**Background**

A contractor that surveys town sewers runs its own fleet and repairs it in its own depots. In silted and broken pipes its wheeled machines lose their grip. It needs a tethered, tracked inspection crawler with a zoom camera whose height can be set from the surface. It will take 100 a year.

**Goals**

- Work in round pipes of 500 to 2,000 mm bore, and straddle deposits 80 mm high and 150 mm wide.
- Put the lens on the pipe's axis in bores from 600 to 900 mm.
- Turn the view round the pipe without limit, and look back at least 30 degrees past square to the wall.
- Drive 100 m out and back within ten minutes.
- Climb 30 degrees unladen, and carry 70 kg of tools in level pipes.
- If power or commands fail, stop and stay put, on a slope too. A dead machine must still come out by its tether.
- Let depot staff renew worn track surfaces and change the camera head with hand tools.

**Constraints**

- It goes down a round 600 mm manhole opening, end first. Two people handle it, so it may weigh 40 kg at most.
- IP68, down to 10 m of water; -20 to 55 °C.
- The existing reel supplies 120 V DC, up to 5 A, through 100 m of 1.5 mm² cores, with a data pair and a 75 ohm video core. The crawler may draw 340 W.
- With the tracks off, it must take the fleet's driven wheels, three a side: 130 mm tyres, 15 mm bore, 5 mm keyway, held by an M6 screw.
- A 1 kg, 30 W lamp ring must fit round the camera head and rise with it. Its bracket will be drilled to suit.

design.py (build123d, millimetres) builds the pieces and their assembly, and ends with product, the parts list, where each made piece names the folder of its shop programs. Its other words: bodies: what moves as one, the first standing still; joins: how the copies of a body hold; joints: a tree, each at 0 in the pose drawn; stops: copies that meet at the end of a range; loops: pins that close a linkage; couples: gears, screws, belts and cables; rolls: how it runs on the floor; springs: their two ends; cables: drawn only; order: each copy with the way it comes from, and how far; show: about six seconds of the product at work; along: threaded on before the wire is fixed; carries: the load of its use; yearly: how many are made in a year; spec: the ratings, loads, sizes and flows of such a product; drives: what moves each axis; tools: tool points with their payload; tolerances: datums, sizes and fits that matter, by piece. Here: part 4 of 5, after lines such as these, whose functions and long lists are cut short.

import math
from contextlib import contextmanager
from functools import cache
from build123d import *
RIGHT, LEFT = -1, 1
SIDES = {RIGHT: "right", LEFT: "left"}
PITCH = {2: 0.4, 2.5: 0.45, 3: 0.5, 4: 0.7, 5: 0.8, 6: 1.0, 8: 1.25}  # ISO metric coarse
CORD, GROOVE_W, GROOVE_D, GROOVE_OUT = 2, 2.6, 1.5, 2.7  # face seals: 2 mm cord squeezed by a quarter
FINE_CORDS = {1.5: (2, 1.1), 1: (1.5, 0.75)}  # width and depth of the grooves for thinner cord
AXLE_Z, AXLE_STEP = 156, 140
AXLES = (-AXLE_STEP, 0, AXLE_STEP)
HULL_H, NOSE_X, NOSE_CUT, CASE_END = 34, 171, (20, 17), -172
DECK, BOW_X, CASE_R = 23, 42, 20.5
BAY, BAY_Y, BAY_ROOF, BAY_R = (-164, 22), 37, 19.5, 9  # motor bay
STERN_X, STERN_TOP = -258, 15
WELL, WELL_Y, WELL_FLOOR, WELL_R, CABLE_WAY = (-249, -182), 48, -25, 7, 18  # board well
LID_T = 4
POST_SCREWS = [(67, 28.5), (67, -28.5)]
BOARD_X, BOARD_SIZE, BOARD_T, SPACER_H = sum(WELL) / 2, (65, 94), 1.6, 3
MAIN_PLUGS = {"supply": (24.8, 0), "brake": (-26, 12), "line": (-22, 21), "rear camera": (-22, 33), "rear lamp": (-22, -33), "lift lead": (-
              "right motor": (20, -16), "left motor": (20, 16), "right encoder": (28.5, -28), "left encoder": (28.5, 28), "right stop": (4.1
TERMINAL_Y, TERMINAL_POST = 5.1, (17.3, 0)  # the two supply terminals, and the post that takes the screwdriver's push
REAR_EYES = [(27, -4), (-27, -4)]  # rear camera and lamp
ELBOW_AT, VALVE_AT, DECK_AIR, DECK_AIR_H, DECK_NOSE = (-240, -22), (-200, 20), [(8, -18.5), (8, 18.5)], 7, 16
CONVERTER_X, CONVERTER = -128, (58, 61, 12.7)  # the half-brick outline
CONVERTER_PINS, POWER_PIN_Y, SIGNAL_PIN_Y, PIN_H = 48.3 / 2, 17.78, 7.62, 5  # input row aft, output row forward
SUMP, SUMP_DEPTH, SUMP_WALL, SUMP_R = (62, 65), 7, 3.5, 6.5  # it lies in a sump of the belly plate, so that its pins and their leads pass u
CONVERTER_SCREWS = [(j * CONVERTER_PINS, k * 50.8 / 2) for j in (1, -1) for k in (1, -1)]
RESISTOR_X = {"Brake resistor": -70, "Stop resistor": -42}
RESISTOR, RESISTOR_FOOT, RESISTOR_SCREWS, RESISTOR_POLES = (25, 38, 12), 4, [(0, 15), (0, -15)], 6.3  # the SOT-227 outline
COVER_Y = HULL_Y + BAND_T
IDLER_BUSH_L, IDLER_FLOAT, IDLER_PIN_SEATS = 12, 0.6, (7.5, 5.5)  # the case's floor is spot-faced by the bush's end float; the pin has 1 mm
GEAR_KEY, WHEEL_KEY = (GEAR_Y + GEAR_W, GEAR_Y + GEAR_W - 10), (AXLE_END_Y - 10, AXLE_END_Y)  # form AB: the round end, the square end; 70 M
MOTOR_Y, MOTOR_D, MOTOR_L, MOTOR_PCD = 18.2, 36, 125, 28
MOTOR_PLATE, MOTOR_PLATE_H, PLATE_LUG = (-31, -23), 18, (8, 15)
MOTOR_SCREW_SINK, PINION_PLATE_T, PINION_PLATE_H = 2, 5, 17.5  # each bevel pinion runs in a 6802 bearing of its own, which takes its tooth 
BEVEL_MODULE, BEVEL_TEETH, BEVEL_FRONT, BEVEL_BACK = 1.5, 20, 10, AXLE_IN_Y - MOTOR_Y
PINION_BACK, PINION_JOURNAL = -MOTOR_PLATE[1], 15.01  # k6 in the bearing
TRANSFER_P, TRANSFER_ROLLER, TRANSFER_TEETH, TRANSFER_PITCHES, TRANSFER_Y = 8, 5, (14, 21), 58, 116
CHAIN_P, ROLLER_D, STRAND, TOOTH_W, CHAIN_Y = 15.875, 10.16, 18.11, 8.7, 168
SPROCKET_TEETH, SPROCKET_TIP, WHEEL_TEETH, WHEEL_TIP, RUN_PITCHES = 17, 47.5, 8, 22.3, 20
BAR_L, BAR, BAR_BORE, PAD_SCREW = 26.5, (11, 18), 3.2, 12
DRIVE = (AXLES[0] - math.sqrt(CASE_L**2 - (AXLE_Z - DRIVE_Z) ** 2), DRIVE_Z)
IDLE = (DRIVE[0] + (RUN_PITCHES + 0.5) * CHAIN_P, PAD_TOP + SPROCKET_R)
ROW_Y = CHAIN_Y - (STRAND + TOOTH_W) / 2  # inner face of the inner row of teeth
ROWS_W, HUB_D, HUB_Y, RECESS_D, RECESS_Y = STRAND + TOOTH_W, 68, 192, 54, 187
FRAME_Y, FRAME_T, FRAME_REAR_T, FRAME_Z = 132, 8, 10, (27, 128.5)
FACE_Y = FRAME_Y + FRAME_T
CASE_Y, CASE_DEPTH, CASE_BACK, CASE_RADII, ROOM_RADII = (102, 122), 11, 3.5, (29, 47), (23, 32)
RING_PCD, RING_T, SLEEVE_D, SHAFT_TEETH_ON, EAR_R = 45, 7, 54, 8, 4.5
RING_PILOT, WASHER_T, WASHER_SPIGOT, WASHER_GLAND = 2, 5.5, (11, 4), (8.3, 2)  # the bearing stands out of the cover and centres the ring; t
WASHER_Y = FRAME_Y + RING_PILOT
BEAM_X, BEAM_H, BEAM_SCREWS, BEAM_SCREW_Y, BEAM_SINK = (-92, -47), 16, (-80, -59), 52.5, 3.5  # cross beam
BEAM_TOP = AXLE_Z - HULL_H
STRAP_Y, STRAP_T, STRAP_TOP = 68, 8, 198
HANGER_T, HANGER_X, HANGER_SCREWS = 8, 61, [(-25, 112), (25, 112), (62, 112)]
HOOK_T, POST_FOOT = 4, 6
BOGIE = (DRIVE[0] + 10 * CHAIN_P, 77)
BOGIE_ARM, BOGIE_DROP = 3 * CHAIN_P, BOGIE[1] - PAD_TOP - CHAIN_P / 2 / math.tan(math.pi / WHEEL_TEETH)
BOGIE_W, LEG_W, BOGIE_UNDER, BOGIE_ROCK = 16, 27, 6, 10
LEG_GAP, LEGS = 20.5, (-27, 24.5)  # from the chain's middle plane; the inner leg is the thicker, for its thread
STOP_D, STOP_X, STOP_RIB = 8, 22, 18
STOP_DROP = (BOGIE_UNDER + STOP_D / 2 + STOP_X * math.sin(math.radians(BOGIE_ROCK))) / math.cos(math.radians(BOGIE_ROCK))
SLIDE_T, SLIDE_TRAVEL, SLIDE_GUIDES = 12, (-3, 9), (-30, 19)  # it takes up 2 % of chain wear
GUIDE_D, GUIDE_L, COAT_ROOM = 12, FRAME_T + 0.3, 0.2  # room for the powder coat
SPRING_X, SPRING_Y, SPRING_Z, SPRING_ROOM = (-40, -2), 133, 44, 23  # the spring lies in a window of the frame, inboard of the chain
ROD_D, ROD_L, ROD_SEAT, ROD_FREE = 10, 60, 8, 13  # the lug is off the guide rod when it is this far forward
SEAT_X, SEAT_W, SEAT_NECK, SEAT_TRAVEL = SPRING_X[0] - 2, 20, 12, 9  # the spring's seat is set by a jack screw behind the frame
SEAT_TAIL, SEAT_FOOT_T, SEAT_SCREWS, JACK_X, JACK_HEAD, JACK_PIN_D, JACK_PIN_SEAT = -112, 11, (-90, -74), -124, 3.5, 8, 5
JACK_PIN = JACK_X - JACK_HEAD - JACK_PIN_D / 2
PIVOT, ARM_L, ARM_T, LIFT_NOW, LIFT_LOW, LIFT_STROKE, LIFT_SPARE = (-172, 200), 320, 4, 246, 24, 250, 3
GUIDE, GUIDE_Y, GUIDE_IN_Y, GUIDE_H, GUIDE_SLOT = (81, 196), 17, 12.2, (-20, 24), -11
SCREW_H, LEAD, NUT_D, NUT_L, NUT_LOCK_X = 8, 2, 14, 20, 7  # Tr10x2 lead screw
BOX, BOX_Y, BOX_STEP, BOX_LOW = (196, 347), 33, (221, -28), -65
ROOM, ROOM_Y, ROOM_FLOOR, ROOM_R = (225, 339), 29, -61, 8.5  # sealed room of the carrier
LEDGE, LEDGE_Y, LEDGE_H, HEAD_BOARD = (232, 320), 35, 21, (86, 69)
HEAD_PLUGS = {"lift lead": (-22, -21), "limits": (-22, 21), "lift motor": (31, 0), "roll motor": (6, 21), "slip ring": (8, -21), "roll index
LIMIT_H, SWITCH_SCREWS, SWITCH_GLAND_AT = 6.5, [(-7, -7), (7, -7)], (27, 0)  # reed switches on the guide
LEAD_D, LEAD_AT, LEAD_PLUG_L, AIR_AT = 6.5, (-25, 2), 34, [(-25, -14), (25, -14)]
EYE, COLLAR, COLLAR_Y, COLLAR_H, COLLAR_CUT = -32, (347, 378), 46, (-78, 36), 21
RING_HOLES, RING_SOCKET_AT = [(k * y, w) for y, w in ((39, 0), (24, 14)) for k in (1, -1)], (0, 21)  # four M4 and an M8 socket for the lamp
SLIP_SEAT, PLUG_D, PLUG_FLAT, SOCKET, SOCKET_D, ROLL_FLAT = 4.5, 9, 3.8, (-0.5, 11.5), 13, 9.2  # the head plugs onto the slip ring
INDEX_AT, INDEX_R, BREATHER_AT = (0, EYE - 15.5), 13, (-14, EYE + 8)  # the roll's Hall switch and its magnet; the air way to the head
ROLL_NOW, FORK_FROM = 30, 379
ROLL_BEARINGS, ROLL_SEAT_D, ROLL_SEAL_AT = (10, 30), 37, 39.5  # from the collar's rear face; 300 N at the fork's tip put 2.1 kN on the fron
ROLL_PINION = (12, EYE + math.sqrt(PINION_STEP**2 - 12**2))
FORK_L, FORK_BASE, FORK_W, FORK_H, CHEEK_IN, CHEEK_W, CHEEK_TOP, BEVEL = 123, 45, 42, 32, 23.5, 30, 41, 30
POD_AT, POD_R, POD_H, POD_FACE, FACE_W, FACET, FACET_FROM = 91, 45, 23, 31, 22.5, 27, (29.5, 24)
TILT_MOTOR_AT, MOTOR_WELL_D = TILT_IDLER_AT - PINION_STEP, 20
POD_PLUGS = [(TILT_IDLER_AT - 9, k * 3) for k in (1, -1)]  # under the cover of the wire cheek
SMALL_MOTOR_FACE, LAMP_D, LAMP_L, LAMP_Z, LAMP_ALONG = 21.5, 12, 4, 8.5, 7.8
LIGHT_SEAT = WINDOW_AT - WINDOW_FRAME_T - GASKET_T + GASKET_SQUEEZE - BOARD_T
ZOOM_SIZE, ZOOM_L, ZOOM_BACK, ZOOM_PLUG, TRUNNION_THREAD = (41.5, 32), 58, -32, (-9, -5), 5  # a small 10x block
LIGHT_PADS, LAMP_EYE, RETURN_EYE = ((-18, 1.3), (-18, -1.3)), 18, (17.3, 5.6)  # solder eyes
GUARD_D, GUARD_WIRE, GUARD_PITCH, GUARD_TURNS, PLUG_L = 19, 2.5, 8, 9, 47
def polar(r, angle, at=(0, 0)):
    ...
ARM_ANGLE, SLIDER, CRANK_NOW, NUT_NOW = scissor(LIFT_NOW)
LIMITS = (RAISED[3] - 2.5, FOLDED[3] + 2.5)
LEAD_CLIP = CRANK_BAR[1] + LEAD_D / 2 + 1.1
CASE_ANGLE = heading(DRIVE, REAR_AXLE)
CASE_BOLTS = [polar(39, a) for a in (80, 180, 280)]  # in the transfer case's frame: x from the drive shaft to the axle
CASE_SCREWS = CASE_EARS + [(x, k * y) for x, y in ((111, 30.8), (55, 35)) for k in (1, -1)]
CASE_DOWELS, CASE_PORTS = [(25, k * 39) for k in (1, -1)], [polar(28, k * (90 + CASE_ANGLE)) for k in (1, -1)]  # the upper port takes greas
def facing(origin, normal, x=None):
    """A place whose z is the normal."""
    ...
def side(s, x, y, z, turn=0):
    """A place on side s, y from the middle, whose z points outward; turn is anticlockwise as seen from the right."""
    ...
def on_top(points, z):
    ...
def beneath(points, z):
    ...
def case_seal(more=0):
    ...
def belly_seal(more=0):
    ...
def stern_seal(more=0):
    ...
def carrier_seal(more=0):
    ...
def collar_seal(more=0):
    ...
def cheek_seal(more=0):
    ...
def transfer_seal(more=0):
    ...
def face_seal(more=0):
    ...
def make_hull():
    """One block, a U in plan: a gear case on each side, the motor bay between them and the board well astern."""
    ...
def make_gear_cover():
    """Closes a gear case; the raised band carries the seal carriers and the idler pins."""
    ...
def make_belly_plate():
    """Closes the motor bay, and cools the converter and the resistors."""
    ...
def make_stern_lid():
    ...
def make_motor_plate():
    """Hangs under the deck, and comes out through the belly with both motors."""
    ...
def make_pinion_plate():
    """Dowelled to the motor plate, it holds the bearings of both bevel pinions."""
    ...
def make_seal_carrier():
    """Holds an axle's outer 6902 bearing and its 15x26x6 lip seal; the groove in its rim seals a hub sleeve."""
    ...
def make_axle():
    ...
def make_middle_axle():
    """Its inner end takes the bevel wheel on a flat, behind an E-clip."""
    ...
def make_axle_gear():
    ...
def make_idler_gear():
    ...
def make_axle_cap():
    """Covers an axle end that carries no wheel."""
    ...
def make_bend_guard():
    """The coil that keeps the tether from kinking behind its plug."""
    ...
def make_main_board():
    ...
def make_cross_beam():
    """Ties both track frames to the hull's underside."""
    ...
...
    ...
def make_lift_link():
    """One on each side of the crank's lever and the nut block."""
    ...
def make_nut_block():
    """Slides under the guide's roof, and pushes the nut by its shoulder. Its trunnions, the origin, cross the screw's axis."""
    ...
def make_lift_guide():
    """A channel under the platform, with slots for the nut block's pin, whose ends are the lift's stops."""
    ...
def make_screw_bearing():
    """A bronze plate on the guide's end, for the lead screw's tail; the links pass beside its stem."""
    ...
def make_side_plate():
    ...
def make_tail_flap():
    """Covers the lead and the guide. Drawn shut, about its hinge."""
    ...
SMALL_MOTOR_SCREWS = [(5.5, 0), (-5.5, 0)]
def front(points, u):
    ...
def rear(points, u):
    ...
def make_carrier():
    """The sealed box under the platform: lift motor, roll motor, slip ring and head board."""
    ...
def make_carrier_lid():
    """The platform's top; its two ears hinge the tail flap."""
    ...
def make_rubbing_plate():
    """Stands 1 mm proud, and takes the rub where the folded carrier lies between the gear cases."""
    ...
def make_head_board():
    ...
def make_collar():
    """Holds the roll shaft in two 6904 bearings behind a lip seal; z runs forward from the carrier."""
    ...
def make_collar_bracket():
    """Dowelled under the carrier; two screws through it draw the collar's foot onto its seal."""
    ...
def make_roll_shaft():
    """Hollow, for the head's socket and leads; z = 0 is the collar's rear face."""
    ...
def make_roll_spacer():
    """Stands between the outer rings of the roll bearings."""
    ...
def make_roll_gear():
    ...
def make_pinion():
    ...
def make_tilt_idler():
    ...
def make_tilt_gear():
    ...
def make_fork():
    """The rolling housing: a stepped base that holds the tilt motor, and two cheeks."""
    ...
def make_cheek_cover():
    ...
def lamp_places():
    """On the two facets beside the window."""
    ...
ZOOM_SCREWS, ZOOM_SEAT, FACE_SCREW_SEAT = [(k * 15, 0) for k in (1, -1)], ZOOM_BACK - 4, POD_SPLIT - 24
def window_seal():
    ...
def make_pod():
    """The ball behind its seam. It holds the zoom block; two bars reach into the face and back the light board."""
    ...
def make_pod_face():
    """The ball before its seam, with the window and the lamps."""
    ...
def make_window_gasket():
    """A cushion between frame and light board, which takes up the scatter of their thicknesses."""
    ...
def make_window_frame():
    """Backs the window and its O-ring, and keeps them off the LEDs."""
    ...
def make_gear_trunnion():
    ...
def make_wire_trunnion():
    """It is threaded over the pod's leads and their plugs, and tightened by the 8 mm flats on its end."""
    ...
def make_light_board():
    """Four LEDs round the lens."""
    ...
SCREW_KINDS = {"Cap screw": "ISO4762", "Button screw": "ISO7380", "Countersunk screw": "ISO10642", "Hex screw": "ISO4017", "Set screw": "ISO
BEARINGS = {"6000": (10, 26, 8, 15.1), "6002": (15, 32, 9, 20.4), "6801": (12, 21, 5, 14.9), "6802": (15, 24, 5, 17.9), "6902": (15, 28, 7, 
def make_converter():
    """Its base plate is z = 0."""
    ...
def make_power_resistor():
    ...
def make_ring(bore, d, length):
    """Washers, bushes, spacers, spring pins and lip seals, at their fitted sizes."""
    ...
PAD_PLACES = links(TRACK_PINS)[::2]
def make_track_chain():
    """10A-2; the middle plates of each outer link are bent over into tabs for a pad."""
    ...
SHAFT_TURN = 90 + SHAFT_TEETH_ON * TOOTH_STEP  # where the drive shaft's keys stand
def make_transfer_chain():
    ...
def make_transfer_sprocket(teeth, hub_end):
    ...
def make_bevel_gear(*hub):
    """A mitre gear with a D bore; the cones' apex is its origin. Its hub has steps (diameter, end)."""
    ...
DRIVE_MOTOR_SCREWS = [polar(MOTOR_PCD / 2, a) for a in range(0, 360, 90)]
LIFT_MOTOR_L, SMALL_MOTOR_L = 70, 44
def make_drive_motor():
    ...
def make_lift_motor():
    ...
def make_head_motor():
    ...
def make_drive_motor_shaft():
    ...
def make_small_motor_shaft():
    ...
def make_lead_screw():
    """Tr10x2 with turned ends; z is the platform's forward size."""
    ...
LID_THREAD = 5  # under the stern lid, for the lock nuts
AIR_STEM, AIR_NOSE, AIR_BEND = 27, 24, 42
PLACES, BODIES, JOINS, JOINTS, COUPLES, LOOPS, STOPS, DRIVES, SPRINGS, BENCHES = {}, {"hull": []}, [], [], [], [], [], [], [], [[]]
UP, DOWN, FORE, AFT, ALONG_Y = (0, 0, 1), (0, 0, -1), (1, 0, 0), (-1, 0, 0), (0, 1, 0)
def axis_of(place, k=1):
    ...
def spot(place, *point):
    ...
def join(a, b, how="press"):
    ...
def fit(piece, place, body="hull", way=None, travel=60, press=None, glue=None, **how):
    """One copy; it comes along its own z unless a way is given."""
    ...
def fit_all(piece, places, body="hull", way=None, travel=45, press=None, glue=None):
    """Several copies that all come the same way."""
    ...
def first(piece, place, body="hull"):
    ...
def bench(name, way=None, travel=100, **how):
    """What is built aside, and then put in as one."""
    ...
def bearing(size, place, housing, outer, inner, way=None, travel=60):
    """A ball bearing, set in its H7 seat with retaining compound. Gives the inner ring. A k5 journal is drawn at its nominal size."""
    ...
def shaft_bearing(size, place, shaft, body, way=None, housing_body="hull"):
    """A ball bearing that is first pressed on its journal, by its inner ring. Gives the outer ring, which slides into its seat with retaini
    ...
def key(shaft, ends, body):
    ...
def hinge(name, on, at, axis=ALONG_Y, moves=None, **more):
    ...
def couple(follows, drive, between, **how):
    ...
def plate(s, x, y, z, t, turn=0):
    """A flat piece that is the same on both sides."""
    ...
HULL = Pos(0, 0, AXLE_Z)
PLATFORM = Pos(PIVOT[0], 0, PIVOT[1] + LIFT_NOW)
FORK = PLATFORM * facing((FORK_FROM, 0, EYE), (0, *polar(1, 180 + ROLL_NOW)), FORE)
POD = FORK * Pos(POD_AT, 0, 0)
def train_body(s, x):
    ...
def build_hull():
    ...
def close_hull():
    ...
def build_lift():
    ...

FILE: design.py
def build_transfer(s):
    """From the rear axle down to the drive shaft. Gives the shaft's outer bearing, the shaft's place and the case's."""
    hand, out, inward = SIDES[s], (0, s, 0), (0, -s, 0)
    axle_body, body = train_body(s, AXLES[0]), f"{hand} track"
    top, shaft = side(s, AXLES[0], 0, AXLE_Z), side(s, DRIVE[0], 0, DRIVE[1], SHAFT_TURN)
    case = side(s, DRIVE[0], CASE_Y[0], DRIVE[1], CASE_ANGLE)
    lid = case * Pos(0, 0, CASE_Y[1] - CASE_Y[0])
    join(key(top, WHEEL_KEY, axle_body), next(name for name in BODIES[axle_body] if name.startswith("Axle-")), "glue")
    fit("O-ring 46", top * Pos(0, 0, COVER_Y + 2.5), travel=80)
    fit("Hub sleeve", top * Pos(0, 0, COVER_Y), travel=80)
    fit("O-ring 35", top * Pos(0, 0, CASE_Y[0] + 3))
    with bench(f"{hand} transfer drive", out):  # built on the cover, where both shafts' ends are open to the press
        cover = first(f"{hand.title()} transfer cover", lid)
        fit("Lip seal 19", shaft * Pos(0, 0, FRAME_Y - SHAFT_SEAL_DEPTH), travel=80, press=cover)
        ring = bearing("6002", top * Pos(0, 0, WASHER_Y - 9), cover, "hull", axle_body)
        with bench(f"{hand} hub extension", inward):
            join(ring, first("Hub extension", top, axle_body))
            key(top, TRANSFER_KEY[::-1], axle_body)
            small = fit("Small transfer sprocket", top * Pos(0, 0, TRANSFER_SEAT_Y), axle_body)
        with bench(f"{hand} drive shaft", inward):
            spindle = first("Drive shaft", shaft, body)
            key(shaft, TRANSFER_KEY, body)
            large = fit("Large transfer sprocket", shaft * Pos(0, 0, TRANSFER_SEAT_Y), body, inward)
            inner = shaft_bearing("6902", shaft * Pos(0, 0, TRANSFER_SEAT_Y - 7), spindle, body, inward)
        outer = shaft_bearing("6002", side(s, DRIVE[0], FRAME_Y, DRIVE[1]), spindle, body)
        chain = fit("Transfer chain", plate(s, 0, TRANSFER_Y, 0, 0), in_place="wound")  # laid on open and closed by its joining link
        with bench(f"{hand} transfer case", inward, 60):
            housing = first("Transfer case", case)
            for piece, port in zip(("Grease nipple", "Drain plug"), CASE_PORTS):
                fit(piece, side(-s, on_case(port)[0], -CASE_Y[0], on_case(port)[1]))
            fit_all("Dowel 4x24", [side(s, x, CASE_Y[1] - 7, z) for x, z in map(on_case, CASE_DOWELS)], glue=housing)
            fit("Transfer seal", lid * Pos(0, 0, -FINE_CORDS[1.5][1]), travel=80)
        join(inner, housing, "glue")
        fit_all("Cap screw M3x14", [lid * p for p in on_top(CASE_SCREWS, FRAME_Y - CASE_Y[1] - 3.2)])
    couple(axle_body, body, [small, large], belt=chain)
    face = top * Pos(0, 0, FRAME_Y) * Rot(0, 0, 0 if s == RIGHT else 180)
    fit("O-ring 35", face * Pos(0, 0, 0.75 - FINE_CORDS[1.5][1]))
    with bench(f"{hand} bearing ring", out, 60):
        ring = first("Bearing ring", face)
        fit("Lip seal 19", face * Pos(0, 0, RING_PILOT + 0.1), press=ring)
    fit_all("Button screw M3x12", [face * p for p in on_top(RING_SCREWS, RING_T)])
    with bench(f"{hand} end washer", out, 60):
        first("End washer", top * Pos(0, 0, WASHER_Y), axle_body)
        fit("O-ring 6", top * Pos(0, 0, WASHER_Y - WASHER_SPIGOT[1] + WASHER_GLAND[1] / 2), axle_body, (0, -s, 0))
    fit("Countersunk screw M6x65", top * Pos(0, 0, WASHER_Y + WASHER_T), axle_body, travel=80)
    return outer, shaft, case


def build_frame(s, ring):
    """The track frame with bogie and tensioner."""
    hand, out, inward = SIDES[s], (0, s, 0), (0, -s, 0)
    bogie, slide, idler = f"{hand} bogie", f"{hand} tensioner", f"{hand} idler sprocket"
    frame = first(f"{hand.title()} frame", side(s, 0, FRAME_Y, 0))
    join(ring, frame, "glue")
    fit("Dowel 8x16", side(-s, JACK_PIN, -FRAME_Y - JACK_PIN_SEAT, SPRING_Z), glue=frame)
    seat = facing((SPRING_X[0], s * SPRING_Y, SPRING_Z), FORE, out)
    with bench(f"{hand} spring seat", inward):
        ear = first("Spring seat", facing((0, 0, SPRING_Z), (0, 0, s), FORE))
        jack = facing((JACK_X, s * (FRAME_Y - SEAT_FOOT_T / 2), SPRING_Z), AFT, UP)
        fit("Thin nut M5", jack * Pos(0, 0, JACK_X - SEAT_TAIL))
        fit("Hex screw M5x30", jack)  # its head bears on the dowel
        fit("Dowel 10x60", seat * Pos(0, 0, SEAT_X - SPRING_X[0] - ROD_SEAT), glue=ear)
        fit("Washer M10", seat * Pos(0, 0, SEAT_X - SPRING_X[0]), travel=ROD_L)
        spring = fit("Tension spring", seat, travel=ROD_L)  # the seat is backed off until the chain is closed
    clamps = [side(-s, x, SEAT_FOOT_T - FRAME_Y, SPRING_Z) for x in SEAT_SCREWS]
    fit_all("Large washer M5", clamps)
    fit_all("Cap screw M5x20", [at * Pos(0, 0, 1.2) for at in clamps])
    block_at = side(s, IDLE[0], FACE_Y, IDLE[1])
    fit(f"{hand.title()} slide", block_at, slide, path=[[ROD_FREE, 0, 0], [0, s * 60, 0]])
    guides = [side(-s, IDLE[0] + x, -FACE_Y, IDLE[1]) for x in SLIDE_GUIDES]
    guide = fit_all("Slide guide", guides, slide)[0]
    fit_all("Button screw M6x20", [g * Pos(0, 0, GUIDE_L + 3) for g in guides], slide)
    SPRINGS.append({"copy": spring, "from": ["hull", spot(seat, 0, 0, 0)], "to": [slide, spot(seat, 0, 0, SPRING_X[1] - SPRING_X[0])]})
    JOINTS.append({"name": slide, "type": "slide", "on": "hull", "moves": slide, "at": spot(block_at, 0, 0, 0), "axis": list(FORE), "range": list(SLIDE_TRAVEL)})
    STOPS.extend({"joint": slide, "at": v, "between": [guide, frame]} for v in SLIDE_TRAVEL)
    pivot = side(s, BOGIE[0], FACE_Y, BOGIE[1])
    fit("Bogie post", pivot)
    back = side(-s, BOGIE[0], -FRAME_Y, BOGIE[1])
    fit("Post cap", back)
    fit("Countersunk screw M6x16", back * Pos(0, 0, 4.5))
    stops = fit_all("Dowel 8x16", [side(s, BOGIE[0] + k * STOP_X, FRAME_Y, BOGIE[1] - STOP_DROP) for k in (1, -1)], glue=frame)
    wheels = []
    with bench(bogie, out):
        beam = first("Bogie", plate(s, BOGIE[0], CHAIN_Y, BOGIE[1], 0) * Rot(0, 0 if s == RIGHT else 180, 0), bogie)
        fit("Bogie bush", side(s, BOGIE[0], CHAIN_Y - BOGIE_W / 2, BOGIE[1]), bogie, press=beam)
        for k, end in ((-1, "rear"), (1, "front")):
            body = f"{hand} {end} bogie wheel"
            at = side(s, BOGIE[0] + k * BOGIE_ARM, CHAIN_Y, BOGIE[1] - BOGIE_DROP, 180 / WHEEL_TEETH)
            with bench(body, DOWN, 70):
                wheel = first("Bogie wheel", at, body)
                for j in (0, 180):
                    fit("Bronze bush", at * Rot(j, 0, 0) * Pos(0, 0, LEG_GAP - 2.3 - IDLER_BUSH_L), body, press=wheel)
                    fit("O-ring 8", at * Rot(j, 0, 0) * Pos(0, 0, LEG_GAP - 1.6), body)
            fit("Shoulder screw", at * Pos(0, 0, LEGS[1]), bogie, travel=70)
            hinge(body, bogie, spot(at, 0, 0, 0))
            wheels.append((body, wheel))
    end = side(s, BOGIE[0], CHAIN_Y + BOGIE_W / 2 + 0.1, BOGIE[1])
    fit("Large washer M5", end)
    fit("Cap screw M5x10", end * Pos(0, 0, 1.2))
    hinge(bogie, "hull", spot(pivot, 0, 0, 0), range=[-BOGIE_ROCK, BOGIE_ROCK])
    STOPS.extend({"joint": bogie, "at": k * BOGIE_ROCK, "between": [beam, pin]} for k, pin in zip((1, -1), stops))
    stub = fit("Idler stub", block_at * Pos(0, 0, SLIDE_T), slide)
    row = side(s, IDLE[0], ROW_Y, IDLE[1], -90)
    with bench(idler, out):
        wheel = first("Idler sprocket", row, idler)
        join(bearing("6002", row, wheel, idler, slide, inward), stub)
        fit("Bearing spacer", row * Pos(0, 0, 9), slide)
        join(bearing("6002", row * Pos(0, 0, ROWS_W + 0.5 - 9), wheel, idler, slide), stub)
    fit("Hub disc", row * Pos(0, 0, ROWS_W + 0.5), slide)
    fit("Cap screw M6x16", row * Pos(0, 0, ROWS_W + 4), slide)
    hinge(idler, slide, spot(row, 0, 0, 0))
    return wheels + [(idler, wheel)]


def build_track(s, motor):
    hand, out = SIDES[s], (0, s, 0)
    body = f"{hand} track"
    fit("Hook", plate(s, 0, COVER_Y, 0, HOOK_T), way=out)
    post = side(s, HANGER_X, COVER_Y + HOOK_T, AXLE_Z)
    fit("Hanger post", post)
    fit_all("Cap screw M5x30", [side(s, x, COVER_Y + HOOK_T + POST_FOOT, AXLE_Z + z) for x, z in POST_SCREWS], travel=70)
    fit(f"{hand.title()} hanger", side(s, 0, FRAME_Y - HANGER_T, 0))
    fit("Post cap", side(s, HANGER_X, FRAME_Y, AXLE_Z))
    fit("Countersunk screw M6x16", side(s, HANGER_X, FRAME_Y + 4.5, AXLE_Z))
    ring, shaft, case = build_transfer(s)
    with bench(f"{hand} frame", out):
        wheels = build_frame(s, ring)
    fit_all("Cap screw M4x40", [case * p for p in beneath(CASE_BOLTS, 0)], travel=50)
    fit_all("Button screw M5x16", [side(-s, x, HANGER_T - FRAME_Y, z) for x, z in HANGER_SCREWS], travel=30)
    fit_all("Button screw M6x16", [side(s, x, FACE_Y - BEAM_SINK, BEAM_TOP - BEAM_H / 2) for x in BEAM_SCREWS], travel=70)
    fit("Shaft spacer", shaft * Pos(0, 0, FRAME_Y + 9), body)
    key(shaft, TRACK_KEY, body)
    wheel = fit("Drive sprocket", shaft * Pos(0, 0, ROW_Y), body)
    fit("End disc", shaft * Pos(0, 0, RECESS_Y), body)
    fit_all("Button screw M3x10", [shaft * p for p in on_top(DISC_SCREWS, RECESS_Y + 3)], body)
    middle = plate(s, 0, CHAIN_Y, 0, 0)
    chain = fit("Track chain", middle, in_place="wound")
    hinge(body, "hull", spot(shaft, 0, 0, CHAIN_Y))
    for follower, copy in wheels:
        couple(follower, body, [copy, wheel], belt=chain)
    DRIVES.append({"joint": body, "by": motor, "rated": 6.7, "peak": 11, "speed": 610})  # 27 m/min; a 30 degree slope asks 4.5 N m
    for k, link in enumerate(PAD_PLACES):
        at = middle * link
        outward = axis_of(at * facing((0, 0, 0), ALONG_Y))
        with bench(f"{hand} pad {k + 1}", outward, 25):
            bar = first("Pad bar", at)
            join(fit("Pad", at), bar, "overmould")
        fit_all("Cap screw M3x10", [at * p for p in pad_places(BAR[1])], travel=25)


def build_crawler():
    motors = build_hull()
    close_hull()
    build_lift()
    with bench("cross beam", DOWN):
        beam = Pos(0, 0, BEAM_TOP)
        first("Cross beam", beam)
        for s in SIDES:
            fit("Strap", plate(s, sum(BEAM_X) / 2, STRAP_Y, BEAM_TOP, STRAP_T), way=UP)
        fit_all("Cap screw M4x20", [beam * p for p in beneath([(x, s * (STRAP_Y + STRAP_T / 2)) for x in BEAM_SCREWS for s in SIDES], 4 - BEAM_H)])
    fit_all("Cap screw M4x20", [beam * p for p in beneath([(x, s * BEAM_SCREW_Y) for x in BEAM_SCREWS for s in SIDES], 4 - BEAM_H)])
    for s in SIDES:
        build_track(s, motors[s])


build_crawler()

# ---------------------------------------------------------------- the list of pieces
ALU, STRONG_ALU, STAINLESS, C45 = "aluminium 6061-T6", "aluminium 7075-T6", "stainless steel 303", "steel C45"
GEAR_STEEL = "alloy steel 42CrMo4"  # cut as sold, at 30 HRC; the gears run in grease
SILVER, BLACK, ORANGE, ZINC_FLAKE = "#d6d9de anodised aluminium", "#2b2c33 paint", "#e2701f paint", "#85868f zinc steel"


def thread(male, d, pitch, place, depth):
    """From the place, along its -z."""
    return {"male": male, "d": d, "pitch": pitch, "from": spot(place, 0, 0, 0), "to": spot(place, 0, 0, -depth)}


def made(material, finish, *threads, **more):
    return {"material": material, "finish": finish, **({"threads": list(threads)} if threads else {}), **more}


def bought(name, finish, material, grams, *threads, **more):
    return {"bought": name, "finish": finish, "material": material, "grams": grams, **({"threads": list(threads)} if threads else {}), **more}


def motor_threads(points, d):
    return [thread(False, d, PITCH[d], p, 2.2 * d) for p in on_top(points, 0)]


MADE = {
    "Hull": made(ALU, SILVER), "Gear cover": made(ALU, SILVER), "Belly plate": made(ALU, SILVER), "Stern lid": made(ALU, SILVER), "Motor plate": made(ALU, "aluminium"), "Pinion plate": made(ALU, "aluminium"),
    "Seal carrier": made("brass C360", "nickel"), "Axle": made(STAINLESS, "stainless steel"), "Middle axle": made(STAINLESS, "stainless steel"),
    "Axle gear": made(GEAR_STEEL, "blackened steel"), "Idler gear": made(GEAR_STEEL, "blackened steel"), "Axle cap": made(ALU, "#1d2028 paint"),
    "Bend guard": made("stainless steel 304", "stainless steel"), "Main board": made("FR4", "green plastic"),
    "Cross beam": made(ALU, BLACK), "Strap": made(ALU, "#454a5a paint"), "Right frame": made(ALU, BLACK), "Left frame": made(ALU, BLACK),
    "Transfer case": made(ALU, ORANGE), "Right transfer cover": made(ALU, ORANGE), "Left transfer cover": made(ALU, ORANGE), "Bearing ring": made(ALU, ORANGE),
    "Hub sleeve": made(ALU, SILVER), "Hub extension": made(STAINLESS, "stainless steel"), "End washer": made(STAINLESS, "stainless steel"), "Drive shaft": made(STAINLESS, "stainless steel"),
    "Drive sprocket": made(C45, ZINC_FLAKE), "Idler sprocket": made(C45, ZINC_FLAKE), "Shaft spacer": made(STAINLESS, "stainless steel"), "Bearing spacer": made(STAINLESS, "stainless steel"),
    "End disc": made(C45, BLACK), "Hub disc": made(ALU, "#85868f paint"), "Idler stub": made(STAINLESS, "stainless steel", thread(True, 10, 1, Pos(0, 0, -1.7), 10)),
    "Right slide": made(ALU, BLACK, thread(False, 10, 1, Pos(0, 0, SLIDE_T), SLIDE_T)), "Left slide": made(ALU, BLACK, thread(False, 10, 1, Pos(0, 0, SLIDE_T), SLIDE_T)),
    "Slide guide": made("phosphor bronze", "bronze"), "Spring seat": made(ALU, "#2b2c33 anodised aluminium"), "Tension spring": made("spring steel", "#d9962b paint"),
    "Bogie": made(ALU, ORANGE), "Bogie post": made(STAINLESS, "stainless steel"), "Bogie wheel": made(C45, ZINC_FLAKE),
    "Right hanger": made(ALU, "#3a3e4c paint"), "Left hanger": made(ALU, "#3a3e4c paint"), "Hanger post": made(ALU, SILVER), "Post cap": made(ALU, "#5d647c paint"),
    "Pad bar": made("aluminium 6063-T6", "aluminium"), "Pad": made("rubber NBR", "#a5a55e rubber"),
    "Right rail": made(ALU, SILVER), "Left rail": made(ALU, SILVER), "Hook": made("stainless steel 304", "stainless steel"), "Outer arm": made(STRONG_ALU, SILVER), "Inner arm": made(STRONG_ALU, SILVER),
    "Pivot bush": made("acetal (POM)", "white plastic"), "Spacer bush": made("acetal (POM)", "white plastic"), "Lower shaft": made(STAINLESS, "stainless steel"), "Upper shaft": made(STAINLESS, "stainless steel"),
    "Lower slider pin": made(STAINLESS, "stainless steel"), "Upper slider pin": made(STAINLESS, "stainless steel"), "Centre pin": made(STAINLESS, "stainless steel"),
    "Lift crank": made(ALU, SILVER), "Lift link": made("stainless steel 304", "stainless steel"), "Nut block": made("phosphor bronze", "bronze"), "Lift guide": made(ALU, SILVER), "Screw bearing": made("phosphor bronze", "bronze"),
    "Side plate": made(ALU, SILVER), "Tail flap": made(ALU, SILVER), "Carrier": made(ALU, SILVER, thread(False, 8, 1, front([RING_SOCKET_AT], BOX[1])[0], BOX[1] - ROOM[1])), "Carrier lid": made(ALU, SILVER), "Rubbing plate": made("acetal (POM)", "black plastic"), "Head board": made("FR4", "green plastic"),
    "Collar": made(ALU, SILVER), "Collar bracket": made(ALU, SILVER), "Roll shaft": made(STAINLESS, "stainless steel"), "Roll spacer": made(STAINLESS, "stainless steel"),
    "Roll gear": made("brass C360", "brass"), "Pinion": made(STAINLESS, "stainless steel"),
    "Tilt idler": made("brass C360", "brass"), "Tilt gear": made(STAINLESS, "stainless steel"), "Fork": made(ALU, SILVER), "Cheek cover": made(ALU, SILVER),
    "Pod": made(ALU, SILVER, *[thread(False, 10, 1, facing((0, 0, k * POD_H), (0, 0, k)), TRUNNION_THREAD) for k in (1, -1)]),
    **{name: made(STAINLESS, "stainless steel", thread(True, 10, 1, Pos(0, 0, -1.5), TRUNNION_THREAD - 1.5)) for name in ("Gear trunnion", "Wire trunnion")}, "Light board": made("FR4", "#c9cbb4 plastic"),
    "Pod face": made(ALU, SILVER), "Window gasket": made("silicone", "#c9cbb4 rubber"), "Window frame": made("acetal (POM)", "white plastic"),
}
DRIVE_MOTOR = "geared DC motor 36 mm, 24 V 135 W, 51:1, with encoder"
LIFT_MOTOR = "geared DC motor 22 mm, 24 V 15 W, 62:1, with encoder"
HEAD_MOTOR = "geared DC motor 16 mm, 24 V 2 W, 690:1, with slip clutch and encoder"
ROLL_BEARING = "ball bearing 6904-2RS, 20x37x9, stainless, static load 3.1 kN"
SCREW_SET, SLIP_RING = "lead screw Tr10x2 with machined ends and bronze nut", "capsule slip ring 12 x 2 A with a keyed plug on its rotor"
BOUGHT = {
    "Drive gearmotor": bought(DRIVE_MOTOR, "dark grey paint", "steel", 680, *motor_threads(DRIVE_MOTOR_SCREWS, 3)), "Drive gearmotor shaft": bought(DRIVE_MOTOR, "steel", "steel", 25),
    "Lift gearmotor": bought(LIFT_MOTOR, "dark grey paint", "steel", 150, *motor_threads([polar(8.5, a) for a in (90, 210, 330)], 2.5)), "Lift gearmotor shaft": bought(LIFT_MOTOR, "steel", "steel", 3),
    "Head gearmotor": bought(HEAD_MOTOR, "dark grey paint", "steel", 45, *motor_threads(SMALL_MOTOR_SCREWS, 2)), "Head gearmotor shaft": bought(HEAD_MOTOR, "steel", "steel", 3),
    "Bevel gear": bought("hardened mitre gear m1.5 z20, D bore 10", "blackened steel", "hardened steel", 30),
    "Bevel pinion": bought("hardened mitre gear m1.5 z20, D bore 10, hub ground to 15 k6", "blackened steel", "hardened steel", 30),
    "Lead screw": bought(SCREW_SET, "stainless steel", "stainless steel", 75), "Lead nut": bought(SCREW_SET, "bronze", "bronze", 15),
    "Track chain": bought("roller chain ISO 606 10A-2, 58 pitches, nickel plated, tapped tabs on the outer links", "zinc steel", "steel", 2500, *[thread(False, 3, 0.5, at * p, 3) for at in PAD_PLACES for p in pad_places(BAR[0])]),
    "Transfer chain": bought("roller chain ISO 606 05B-1, 58 pitches, nickel plated", "nickel", "steel", 90),
    "Small transfer sprocket": bought("sprocket 05B-1 z14, bore 15 with keyway, 14 long, zinc plated", "zinc steel", "hardened steel", 43), "Large transfer sprocket": bought("sprocket 05B-1 z21, bore 15 with keyway, 12 long, zinc plated", "zinc steel", "hardened steel", 65),
    "Bronze bush": bought("wrapped bronze bush 8x10x12", "bronze", "bronze", 2.8), "Bogie bush": bought("polymer plain bush 12x14x16", "black plastic", "acetal (POM)", 1), "Link bush": bought("polymer plain bush 6x8x8", "black plastic", "acetal (POM)", 0.4),
    "Gear shim": bought("shim ring DIN 988 15x21x1", "steel", "steel", 1.3), "Thrust washer": bought("PTFE thrust washer 12x24x0.4", "white plastic", "PTFE", 0.4), "Board spacer": bought("nylon spacer 3.2x6x3", "white plastic", "PA6", 0.1),
    "Large washer M5": bought("washer ISO 7093 M5", "blackened steel", "stainless steel", 1.5), "Washer M4": {"bought": "ISO7089 M4", "finish": "stainless steel"},
    "Slider washer": bought("acetal washer 8.2x13x1", "white plastic", "acetal (POM)", 0.1), "Sealing washer": bought("bonded seal M3, 7.5x1, stainless with NBR lip", "stainless steel", "stainless steel", 0.3),
    "Sealing washer M4": bought("bonded seal M4, 9x1, stainless with NBR lip", "stainless steel", "stainless steel", 0.4), "Washer M10": {"bought": "ISO7089 M10", "finish": "stainless steel"},
    "Nut M3": {"bought": "ISO4032 M3", "finish": "stainless steel"}, "Thin nut M5": {"bought": "ISO4035 M5", "finish": "stainless steel"},
    "Grease nipple": bought("grease nipple DIN 71412 M6", "stainless steel", "stainless steel", 3, thread(True, 6, 1, Pos(), 5.5)),
    "Drain plug": bought("screw plug M6 with O-ring", "stainless steel", "stainless steel", 3, thread(True, 6, 1, Pos(), 6)),
    "Float screw": bought("shoulder screw 3x1.7, thread M2x3", "stainless steel", "stainless steel", 0.4, thread(True, 2, 0.4, Pos(), 3)),
    "Converter": bought("isolated DC converter, half brick, 80 to 160 V in, 24 V 25 A 600 W out, with fuse, filter and current limit", "black plastic", "aluminium", 125, *[thread(False, 3, 0.5, p, 8) for p in beneath(CONVERTER_SCREWS, 0)]),
    "Brake resistor": bought("power resistor SOT-227, 10 ohm 100 W", "black plastic", "PBT-GF30", 28),
    "Stop resistor": bought("twin power resistor SOT-227, two separate elements of 2.2 ohm 100 W", "black plastic", "PBT-GF30", 28),
    "E-clip": {"bought": "DIN6799 6", "finish": "stainless steel"}, "Large E-clip": {"bought": "DIN6799 7"}, "Circlip": bought("circlip DIN 471 20x1.2", "blackened steel", "spring steel", 1.3),
    "Shoulder screw": bought("low head shoulder screw 8x45, thread M6x6.5", "stainless steel", "stainless steel", 22, thread(True, 6, 1, Pos(0, 0, -LEG_GAP - LEGS[1]), -LEG_GAP - LEGS[0])),
    "Spring pin": bought("spring pin ISO 8752 3x24", "stainless steel", "stainless steel", 0.8), "Magnet": {"bought": "MAGNET 4x2"}, "Index magnet": {"bought": "MAGNET 3x2"},
    **{f"Key 5x{length}": bought(f"parallel key DIN 6885 {form} 5x5x{length}", "stainless steel", "stainless steel", round(0.185 * length, 1)) for form, length in (("AB", 10), ("AB", 12), ("A", 18))},
    **{f"Lip seal {d}": bought(f"rotary lip seal {d}x{outside}x6 NBR, two lips back to back, 1 bar each way", "black rubber", "rubber NBR", 5) for d, outside in ((15, 26), (12, 26), (22, ROLL_SEAT_D))},
    "Lip seal 19": bought("rotary lip seal 19x30x5 NBR, with dust lip", "black rubber", "rubber NBR", 4),
    **{f"O-ring {bore}": {"bought": f"ORING {bore}x{cord}"} for bore, cord in ((46, 1.5), (35, 1.5), (31, 1.5), (13, 1.5), (9, 1.5), (8, 1.2), (6, 1.5))},
    **{f"{name} seal": bought(f"O-ring {round(path().face().outer_wire().length / math.pi - cord)}x{cord} NBR", "black rubber", "rubber NBR", round(path().face().outer_wire().length * 0.001 * cord**2, 1))
       for name, path, cord in (("Gear case", case_seal, CORD), ("Belly", belly_seal, CORD), ("Stern", stern_seal, CORD), ("Carrier", carrier_seal, CORD), ("Collar", collar_seal, CORD),
                                ("Cheek", cheek_seal, CORD), ("Transfer", transfer_seal, 1.5), ("Face", face_seal, 1), ("Window", window_seal, 1.5))},
    "Tether socket": bought("IP68 bulkhead socket M20, 6 poles, 250 V 15 A, with O-ring", "stainless steel", "stainless steel", 45, thread(True, 20, 1, Pos(), 9), thread(True, 24, 1.5, Pos(0, 0, 15), 12)),
    "Tether plug": bought("IP68 cable plug, 6 poles, 250 V 15 A, with strain anchor", "stainless steel", "stainless steel", 160, thread(False, 24, 1.5, Pos(0, 0, 15), 12)),
    "Rear camera": bought("IP68 barrel camera M12, 450 lines, 5 V 0.5 W, with O-ring", "dark grey paint", "stainless steel", 18, thread(True, 12, 1, Pos(), 9)),
    "Rear lamp": bought("IP68 barrel LED lamp M12, 24 V 5 W, with O-ring", "stainless steel", "stainless steel", 18, thread(True, 12, 1, Pos(), 9)),
    "Lead elbow": bought("IP68 right-angle connector M12, 8 poles, 2 A, with O-ring", "nickel", "brass", 22, thread(True, 12, 1, Pos(), LID_T + LID_THREAD)),
    "Elbow nut": bought("lock nut M12x1, 15 across flats", "nickel", "brass", 2, thread(False, 12, 1, Pos(0, 0, 3), 3)), "Valve nut": {"bought": "ISO4035 M8", "finish": "stainless steel"},
    "Fill valve": bought("tank valve M8 with cap and O-ring", "nickel", "brass", 9, thread(True, 8, 1.25, Pos(), LID_T + LID_THREAD)),
    "Deck fitting": bought("swivel push-in elbow M5 for 6 mm tube, with O-ring", "#1f8fd0 plastic", "brass", 5, thread(True, 5, 0.8, Pos(), 3.5)),
    "Air elbow": bought("long swivel push-in elbow M5 for 6 mm tube, with O-ring", "nickel", "brass", 14, thread(True, 5, 0.8, Pos(), 5)),
    "Lead socket": bought("IP68 bulkhead socket M12 with cable plug, 8 poles, 2 A, with O-ring", "nickel", "brass", 24, thread(True, 12, 1, Pos(), 8)),
    "Ring socket": bought("IP68 long bulkhead socket M8 with cap, 3 poles, 4 A, with O-ring", "nickel", "brass", 10, thread(True, 8, 1, Pos(), BOX[1] - ROOM[1])),
    "Index switch": bought("potted Hall switch 4x8, 5 V", "black plastic", "PBT-GF30", 0.5), "Pod plug": bought("in-line plug pair, 4 poles, 1 mm pitch, 1 A", "white plastic", "PA6", 0.3),
    "Switch gland": bought("IP68 miniature cable gland M6, four-hole insert, with O-ring", "nickel", "brass", 3, thread(True, 6, 1, Pos(), 6)),
    "Limit switch": bought("sealed reed switch, flat pack 23x14x6, 0.5 A", "black plastic", "PBT-GF30", 2),
    "P-clip": bought("nylon P-clip for 6.5 mm cable", "black plastic", "PA6", 0.5), "Cable clip": bought("adhesive cable clip 10x10", "white plastic", "PA6", 0.2), "Grommet": bought("slit sleeve grommet 4.6x6x17", "black rubber", "silicone", 0.2),
    "Gap pad": bought("thermal gap pad 60x50x2.5, 3 W/mK", "#7f93ad rubber", "silicone", 20), "Head socket": bought("keyed socket insert 13 mm, 12 poles, 2 A, with lead-in", "black plastic", "PBT-GF30", 2),
    "Slip ring": bought(SLIP_RING, "black plastic", "PBT-GF30", 9), "Slip ring rotor": bought(SLIP_RING, "black plastic", "PBT-GF30", 2),
    "Zoom block": bought("10x zoom block camera 1080p, 41.5x32x58, coax video, 12 V 3 W", "#15161c plastic", "PC", 80, *[thread(False, 3, 0.5, p, 7) for p in rear(ZOOM_SCREWS, ZOOM_BACK)]),
    "Window": bought("sapphire window 40x37x2, edge ground to 0.05", "clear", "glass", 12), "Side lamp": bought("sealed LED lamp 12 mm, 12 V 1 W", "#2a2b30 plastic", "PC", 1.5),
    # The bearings are the stainless kind with two rubber seals; their names give only the size
    **{f"Bearing {size} {ring} ring": {"bought": f"BEARING {size}", **({"finish": "#24252b plastic"} if ring == "outer" else {})} for size in BEARINGS if size != "6904" for ring in ("outer", "inner")},
    "Bearing 6904 outer ring": bought(ROLL_BEARING, "#24252b plastic", "stainless steel", 25), "Bearing 6904 inner ring": bought(ROLL_BEARING, "stainless steel", "stainless steel", 12),
    **{name: {"bought": f"ISO2338 {name.split()[-1]}", "finish": "stainless steel"} for name in PLACES if name.startswith("Dowel")},
    **{name: {"bought": f"{norm} {name.split()[-1]}", "finish": "stainless steel"} for kind, norm in SCREW_KINDS.items() for name in PLACES if name.startswith(kind)},
}


# ---------------------------------------------------------------- leads and hoses
def stations(body, place, points, ways):
    return [[body, spot(place, *p), [round(v, 4) for v in (Location(place.position).inverse() * place * Pos(w.normalized())).position]] for p, w in zip(points, ways)]


def laid(body, place, d, *corners):
    """A lead laid straight from corner to corner, and bent round each at a little over three diameters."""
    corners = [Vector(c) for c in corners]
    points, ways = [corners[0]], [corners[1] - corners[0]]
    for a, b, c in zip(corners, corners[1:], corners[2:]):
        reach = min(3.3 * d * math.tan(math.radians((b - a).get_angle(c - b) / 2)), (b - points[-1]).length - 0.1, (c - b).length - 0.1)
        points += [b - (b - a).normalized() * reach, b + (c - b).normalized() * reach]
        ways += [b - a, c - b]
    return stations(body, place, points + corners[-1:], ways + [corners[-1] - corners[-2]])


def hanging(*through):
    """A free lead through (body, point) or (body, point, direction)."""
    points = [Vector(t[1]) for t in through]
    return [stations(t[0], Pos(), [points[k]], [Vector(t[2]) if len(t) > 2 else points[k + 1] - points[k - 1]])[0] for k, t in enumerate(through)]


def cable(d, finish, *runs):
    return {"d": d, "finish": finish, "through": [station for run in runs for station in run]}


def lead(body, place, d, *corners, finish="black rubber"):
    return cable(d, finish, laid(body, place, d, *corners))


def main_plug(name, z=WELL_FLOOR + SPACER_H + BOARD_T, aside=0):
    return (BOARD_X + MAIN_PLUGS[name][0], MAIN_PLUGS[name][1] + aside, z)

def head_plug(name, w=LEDGE_H, aside=0):
    return (sum(LEDGE) / 2 + HEAD_PLUGS[name][0] + aside, HEAD_PLUGS[name][1], w)


def hull_leads():
    socket, eye, motor = STERN_X + 13, STERN_X + 12, MOTOR_PLATE[0] - MOTOR_L
    pins, inlet, outlet = CONVERTER[2] + PIN_H / 2 - SUMP_DEPTH - HULL_H, CONVERTER_X - CONVERTER_PINS, CONVERTER_X + CONVERTER_PINS
    for k, colour in ((1, "red plastic"), (-1, "black plastic")):  # tether to converter, and converter to board; they are soldered to the pins from the side, and sleeved
        yield lead("hull", HULL, 1.6, (socket, k * 0.9, -2.5), (WELL[1] - 13, k * 0.9, -2.5), (WELL[1] - 4, k * 0.9, -7.5), (BAY[0] + 5.5, k * 0.9, -7.5), (BAY[0] + 5.5, k * 0.9, pins), (inlet, k * POWER_PIN_Y, pins), finish=colour)
        yield lead("hull", HULL, 3.2, (outlet, k * POWER_PIN_Y, pins), (outlet - 14, k * POWER_PIN_Y, pins), (outlet - 31, k * 3.4, -17), (BAY[0] + 1, k * 3.4, -6), main_plug("supply", -6, k * 3.4), main_plug("supply", aside=k * TERMINAL_Y), finish=colour)
    poles = {"brake": RESISTOR_X["Brake resistor"], **{f"{hand} stop": RESISTOR_X["Stop resistor"] + s * RESISTOR_POLES for s, hand in SIDES.items()}}
    for k, (plug, x) in enumerate(poles.items()):  # two cores to each resistor, one lead above the other between the motors
        high, low = 1.5 + 2.7 * k, 3 * k - 13
        yield lead("hull", HULL, 2.4, main_plug(plug), main_plug(plug, high), (WELL[1] - 12, 0, high), (BAY[0] + 2 + k, 0, high), (motor + 9 + k / 2, 0, low), (x, 0, low), (x, 0, RESISTOR[2] - HULL_H))
    yield lead("hull", HULL, 2, (socket, 4, 3), (socket + 6.5, 4, 3), main_plug("line", -3), main_plug("line"))
    camera, lamp = REAR_EYES
    yield lead("hull", HULL, 2, (eye, *camera), main_plug("rear camera", camera[1]), main_plug("rear camera"))
    for k, colour in ((1, "red plastic"), (-1, "black plastic")):
        pole, z = Vector(main_plug("rear lamp")) - (k, 0, 0), lamp[1] - 1.5 * k
        yield lead("hull", HULL, 1.2, (eye, lamp[0], z), (pole.X, pole.Y, z), pole, finish=colour)
    yield lead("hull", HULL, 3, (*ELBOW_AT, STERN_TOP - LID_THREAD), (*ELBOW_AT, 5), main_plug("lift lead", -10), main_plug("lift lead"))
    for s, hand in SIDES.items():
        yield lead("hull", HULL, 3.5, (motor, s * 5, -2.5), (WELL[1] - 3, s * 5, -2.5), main_plug(f"{hand} motor", -2.5), main_plug(f"{hand} motor"))
        yield lead("hull", HULL, 2, (motor, s * 5, 3), (WELL[1] - 7, s * 5, 3), main_plug(f"{hand} encoder", 1), main_plug(f"{hand} encoder"))


def platform_leads():
    """Each hangs in a loop in the room under the motors, so that the board can be lifted out and plugged beside the carrier."""
    def run(d, *corners, **look):
        return lead("platform", PLATFORM, d, *corners, **look)

    def loop(plug, start, low, aside=0):
        end = head_plug(plug, aside=aside)
        return [(*start, low), (*end[:2], low), end]

    lift_end, roll_end, ring_end = ROOM[0] + LIFT_MOTOR_L, ROOM[1] - SMALL_MOTOR_L, BOX[1] - 24
    turn = ROOM[0] + ROOM_R + 0.5
    yield run(3, (BOX[0] + 8, *LEAD_AT), (turn, *LEAD_AT), *loop("lift lead", (turn, LEAD_AT[0]), -45))
    yield run(2.5, (lift_end, 0, SCREW_H), (lift_end + 8.5, 0, SCREW_H), (lift_end + 8.5, -5, -14), (lift_end + 26, -5, -14), (lift_end + 26, -5, 0), head_plug("lift motor", 14), head_plug("lift motor"))
    for k in (1, -1):  # the motor's two cores, and the encoder's four
        y, w = ROLL_PINION[0] + k * 1.2, ROLL_PINION[1]
        yield run(2, (roll_end, y, w), (roll_end - 26 - 2 * k, y, w), *loop("roll motor", (roll_end - 26 - 2 * k, y), -45 - k * 1.2, -3 * k))
    yield run(3.5, (ring_end, 0, EYE), (ring_end - 14, 0, EYE), *loop("slip ring", (ring_end - 14, -4), -56))
    for k, colour in ((-1, "red plastic"), (0, "white plastic"), (1, "black plastic")):
        y, w = INDEX_AT[0], INDEX_AT[1] + k
        yield run(0.8, (ROOM[1], y, w), (ROOM[1] - 7, y, w), (ROOM[1] - 12, 12, k - 56), *loop("roll index", (ROOM[1] - 24, 21), k - 56, 2 * k)[1:], finish=colour)
    yield run(2.2, (ROOM[1], *RING_SOCKET_AT), (ROOM[1] - 8, *RING_SOCKET_AT), (ROOM[1] - 8, -14, 4), *loop("lamp ring", (ROOM[1] - 10, -22), -45))
    for j in (0.5, -0.5):  # each reed switch has two cores
        y, w, out = SWITCH_GLAND_AT[0] + j, SWITCH_GLAND_AT[1], (GUIDE_Y + 3, LIMIT_H + j)
        inside = [[(turn + 1 + k, y, w + k * 0.8), *loop("limits", (turn + 1 + k, y - 3), -45 + k, 2 * (j - k))] for k in (1, -1)]
        yield run(0.8, (LIMITS[1] - 11.5, *out), (LIMITS[1] - 18, *out), (LIMITS[1] - 18, y + 2.5, out[1]), (LIMITS[1] - 1, y, w + 0.8), *inside[0])
        yield run(0.8, (LIMITS[0] + 11.5, *out), (LIMITS[1] - 45, *out), (LIMITS[1] - 25, y, w - 0.8), *inside[1])


def head_leads():
    """From the head's socket through the roll shaft to two plugs under a cheek cover, and on through the hollow trunnion."""
    socket, under, plugged = COLLAR[0] + SOCKET[1] - FORK_FROM, -FORK_H - 4.9, -FORK_H - 1.5
    way = TRUNNION_THREAD - POD_H + 1.1

    def to_cheek(y):
        x = TILT_MOTOR_AT - math.sqrt((MOTOR_WELL_D / 2 - 1) ** 2 - y**2)
        return [(socket, y, 0), (x, y, 0), (x, y, under)]

    def to_pod(d, plug, y, *inside):
        x, side_y = plug
        clipped = [(x + 5.5, side_y, plugged), (x + 8, side_y, plugged), (POD_AT - 27, y, -FORK_H - 4), (POD_AT - 17, y, -FORK_H - 4), (POD_AT - 10, y, under), (POD_AT, y, under), (POD_AT, y, -FORK_H + 1)]
        return cable(d, "black plastic", laid("fork", FORK, d, *clipped), laid("pod", POD, d, (0, y, -POD_H), (0, y, way), *inside))

    for y in (0.7, -0.7):  # the tilt motor's cores, and its encoder's
        yield lead("fork", FORK, 1.2, *to_cheek(y), (TILT_MOTOR_AT, y, under), (TILT_MOTOR_AT, y, SMALL_MOTOR_FACE - SMALL_MOTOR_L))
    for x, y in POD_PLUGS:
        yield lead("fork", FORK, 1.2, *to_cheek(0.7 * y), (x - 22, y, under), (x - 9, y, plugged), (x - 5.5, y, plugged))
    yield to_pod(1.2, POD_PLUGS[0], 1.1, (ZOOM_BACK - 2, 1.1, way), (ZOOM_BACK - 2, 1.1, ZOOM_PLUG[0]))
    for y, (pad_y, pad_z) in zip((-1.1, -0.1), LIGHT_PADS):
        yield to_pod(0.8, (POD_PLUGS[1][0], POD_PLUGS[1][1] + y + 0.6), y, (10 - y, y, way), (10 - y, -14, -13), (10 - y, pad_y, pad_z), (LIGHT_SEAT, pad_y, pad_z))
    for at in lamp_places():
        back, mouth = (at * Pos(0, 0, -LAMP_L)).position, (at * Pos(0, 0, -19)).position
        for (y, z), apart, colour in (((LAMP_EYE, LAMP_Z), 0.45, "red plastic"), (RETURN_EYE, -0.45, "black plastic")):
            y, z, lift = math.copysign(y, mouth.Y), math.copysign(z, mouth.Z), Vector(0, 0, apart if mouth.Z > 0 else -apart)
            yield lead("pod", POD, 0.8, back + lift, mouth + lift, (mouth.X, y - math.copysign(1, y), z), (LIGHT_SEAT, y, z), finish=colour)


def outside_leads():
    plug, y = STERN_X - PLUG_L - 20, ELBOW_AT[1]
    yield cable(15, "#e3dcd2 plastic", hanging(("hull", (plug, 0, AXLE_Z), AFT), ("hull", (-501, 0, AXLE_Z), AFT)))  # wear sleeve on the tether
    yield cable(8, YELLOW, hanging(("hull", (plug, 0, AXLE_Z), AFT), ("hull", (-505, 0, AXLE_Z), AFT), ("hull", (-600, 0, AXLE_Z + 16), (-1, 0, 0.3))))
    elbow, inlet = AXLE_Z + STERN_TOP + LID_T + 8.5, spot(PLATFORM, BOX[0] - LEAD_PLUG_L, *LEAD_AT)
    held, along = polar(LEAD_CLIP, -ARM_ANGLE, (PIVOT[0], PIVOT[1] + LIFT_NOW)), polar(1, 90 - ARM_ANGLE)
    clipped = [("inner arms", (held[0] + k * along[0], LEAD_AT[0], held[1] + k * along[1]), (along[0], 0, along[1])) for k in (-5, 5)]
    yield cable(LEAD_D, YELLOW, hanging(  # the wavy lead to the platform
        ("hull", (ELBOW_AT[0] + 14, y, elbow), FORE), ("hull", (-214, y, 200)), ("hull", (-230, y, 226)), ("hull", (-204, y, 243)), ("hull", (-213, y, 277)),
        ("inner arms", (-187, y, 299)), ("inner arms", (-199, y, 331)), ("inner arms", (-172, y, 354)), ("inner arms", (-170, y, 384)), *clipped, ("platform", (-110, LEAD_AT[0], 437)),
        ("platform", (-70, LEAD_AT[0], inlet[2]), FORE), ("platform", inlet, FORE)))
    for (y, w), (x, deck_y), bow in zip(AIR_AT, DECK_AIR, (-84, -82)):  # they share the hull's air fill with carrier and head; long enough for the full lift, they fold beside the guide
        nose = PLATFORM * facing((BOX[0], y, w), AFT, DOWN) * Pos(0, 0, AIR_STEM) * Rot(0, AIR_BEND, 0)
        yield cable(6, "#1f8fd0 plastic", hanging(("platform", spot(nose, 0, 0, AIR_NOSE), axis_of(nose)), ("outer arms", (bow, y, 320), DOWN), ("hull", (-42, deck_y, 215), (0.45, 0, -1)),
                                                  ("hull", (x - DECK_NOSE, deck_y, AXLE_Z + DECK + DECK_AIR_H), FORE)))


YELLOW = "#e8c31e plastic"


def copies(name, piece):
    return [place * piece for place in PLACES[name]]


if __name__ == "__main__":
    assembly = Compound(children=[
        *copies("Hull", make_hull()),  # Hull
        *copies("Gear cover", make_gear_cover()),  # Gear cover
        *copies("Belly plate", make_belly_plate()),  # Belly plate
        *copies("Stern lid", make_stern_lid()),  # Stern lid
        *copies("Motor plate", make_motor_plate()),  # Motor plate
        *copies("Pinion plate", make_pinion_plate()),  # Pinion plate
        *copies("Seal carrier", make_seal_carrier()),  # Seal carrier
        *copies("Axle", make_axle()),  # Axle
        *copies("Middle axle", make_middle_axle()),  # Middle axle
        *copies("Axle gear", make_axle_gear()),  # Axle gear
        *copies("Idler gear", make_idler_gear()),  # Idler gear
        *copies("Axle cap", make_axle_cap()),  # Axle cap
        *copies("Bend guard", make_bend_guard()),  # Bend guard
        *copies("Main board", make_main_board()),  # Main board
        *copies("Cross beam", make_cross_beam()),  # Cross beam
        *copies("Strap", make_strap()),  # Strap
        *copies("Right frame", make_right_frame()),  # Right frame
        *copies("Left frame", make_left_frame()),  # Left frame
        *copies("Transfer case", make_transfer_case()),  # Transfer case
        *copies("Right transfer cover", make_right_transfer_cover()),  # Right transfer cover
        *copies("Left transfer cover", make_left_transfer_cover()),  # Left transfer cover
        *copies("Bearing ring", make_bearing_ring()),  # Bearing ring
        *copies("Hub sleeve", make_hub_sleeve()),  # Hub sleeve
        *copies("Hub extension", make_hub_extension()),  # Hub extension
        *copies("End washer", make_end_washer()),  # End washer
        *copies("Drive shaft", make_drive_shaft()),  # Drive shaft
        *copies("Drive sprocket", make_drive_sprocket()),  # Drive sprocket
        *copies("Idler sprocket", make_idler_sprocket()),  # Idler sprocket
        *copies("Shaft spacer", make_shaft_spacer()),  # Shaft spacer
        *copies("Bearing spacer", make_bearing_spacer()),  # Bearing spacer
        *copies("End disc", make_end_disc()),  # End disc
        *copies("Hub disc", make_hub_disc()),  # Hub disc
        *copies("Idler stub", make_idler_stub()),  # Idler stub
        *copies("Right slide", make_right_slide()),  # Right slide
        *copies("Left slide", make_left_slide()),  # Left slide
        *copies("Slide guide", make_slide_guide()),  # Slide guide
        *copies("Spring seat", make_spring_seat()),  # Spring seat
        *copies("Tension spring", make_tension_spring()),  # Tension spring
        *copies("Bogie", make_bogie()),  # Bogie
        *copies("Bogie post", make_bogie_post()),  # Bogie post
        *copies("Bogie wheel", make_bogie_wheel()),  # Bogie wheel
        *copies("Right hanger", make_right_hanger()),  # Right hanger
        *copies("Left hanger", make_left_hanger()),  # Left hanger
        *copies("Hanger post", make_hanger_post()),  # Hanger post
        *copies("Post cap", make_post_cap()),  # Post cap
        *copies("Pad bar", make_pad_bar()),  # Pad bar
        *copies("Pad", make_pad()),  # Pad
        *copies("Right rail", make_right_rail()),  # Right rail
        *copies("Left rail", make_left_rail()),  # Left rail
        *copies("Hook", make_hook()),  # Hook
        *copies("Outer arm", make_outer_arm()),  # Outer arm
        *copies("Inner arm", make_inner_arm()),  # Inner arm
        *copies("Pivot bush", make_pivot_bush()),  # Pivot bush
        *copies("Spacer bush", make_spacer_bush()),  # Spacer bush
        *copies("Lower shaft", make_lower_shaft()),  # Lower shaft
        *copies("Upper shaft", make_upper_shaft()),  # Upper shaft
        *copies("Lower slider pin", make_lower_slider_pin()),  # Lower slider pin
        *copies("Upper slider pin", make_upper_slider_pin()),  # Upper slider pin
        *copies("Centre pin", make_centre_pin()),  # Centre pin
        *copies("Lift crank", make_lift_crank()),  # Lift crank
        *copies("Lift link", make_lift_link()),  # Lift link
        *copies("Nut block", make_nut_block()),  # Nut block
        *copies("Lift guide", make_lift_guide()),  # Lift guide
        *copies("Screw bearing", make_screw_bearing()),  # Screw bearing
        *copies("Side plate", make_side_plate()),  # Side plate
        *copies("Tail flap", make_tail_flap()),  # Tail flap
        *copies("Carrier", make_carrier()),  # Carrier
        *copies("Carrier lid", make_carrier_lid()),  # Carrier lid
        *copies("Rubbing plate", make_rubbing_plate()),  # Rubbing plate
        *copies("Head board", make_head_board()),  # Head board
        *copies("Collar", make_collar()),  # Collar
        *copies("Collar bracket", make_collar_bracket()),  # Collar bracket
        *copies("Roll shaft", make_roll_shaft()),  # Roll shaft
        *copies("Roll spacer", make_roll_spacer()),  # Roll spacer
        *copies("Roll gear", make_roll_gear()),  # Roll gear
        *copies("Pinion", make_pinion()),  # Pinion
        *copies("Tilt idler", make_tilt_idler()),  # Tilt idler
        *copies("Tilt gear", make_tilt_gear()),  # Tilt gear
        *copies("Fork", make_fork()),  # Fork
        *copies("Cheek cover", make_cheek_cover()),  # Cheek cover
        *copies("Pod", make_pod()),  # Pod
        *copies("Gear trunnion", make_gear_trunnion()),  # Gear trunnion
        *copies("Wire trunnion", make_wire_trunnion()),  # Wire trunnion
        *copies("Light board", make_light_board()),  # Light board
        *copies("Pod face", make_pod_face()),  # Pod face
        *copies("Window gasket", make_window_gasket()),  # Window gasket
        *copies("Window frame", make_window_frame()),  # Window frame
        *copies("Converter", make_converter()),  # Converter
        *copies("Brake resistor", make_power_resistor()),  # Brake resistor
        *copies("Stop resistor", make_power_resistor()),  # Stop resistor
        *copies("Drive gearmotor", make_drive_motor()),  # Drive gearmotor
        *copies("Drive gearmotor shaft", make_drive_motor_shaft()),  # Drive gearmotor shaft
        *copies("Lift gearmotor", make_lift_motor()),  # Lift gearmotor
        *copies("Lift gearmotor shaft", make_small_motor_shaft()),  # Lift gearmotor shaft
        *copies("Head gearmotor", make_head_motor()),  # Head gearmotor
        *copies("Head gearmotor shaft", make_small_motor_shaft()),  # Head gearmotor shaft
        *copies("Bevel gear", make_bevel_gear((18, BEVEL_BACK))),  # Bevel gear
        *copies("Bevel pinion", make_bevel_gear((18, PINION_BACK - PINION_PLATE_T), (PINION_JOURNAL, PINION_BACK))),  # Bevel pinion
        *copies("Lead screw", make_lead_screw()),  # Lead screw
        *copies("Lead nut", make_ring(10, NUT_D - 0.03, NUT_L)),  # Lead nut
        *copies("Track chain", make_track_chain()),  # Track chain
        *copies("Transfer chain", make_transfer_chain()),  # Transfer chain
        *copies("Small transfer sprocket", make_transfer_sprocket(TRANSFER_TEETH[0], WASHER_Y - 9)),  # Small transfer sprocket
        *copies("Large transfer sprocket", make_transfer_sprocket(TRANSFER_TEETH[1], TRANSFER_KEY[1])),  # Large transfer sprocket
        *copies("Bronze bush", make_ring(8.04, 10.03, IDLER_BUSH_L)),  # Bronze bush
        *copies("Bogie bush", make_ring(12, 14.04, BOGIE_W)),  # Bogie bush
        *copies("Link bush", make_ring(6.04, 8.04, 8)),  # Link bush
        *copies("Gear shim", make_ring(15.05, 21, 1)),  # Gear shim
        *copies("Thrust washer", make_ring(12.1, 24, 0.4)),  # Thrust washer
        *copies("Board spacer", make_ring(3.2, 6, SPACER_H)),  # Board spacer
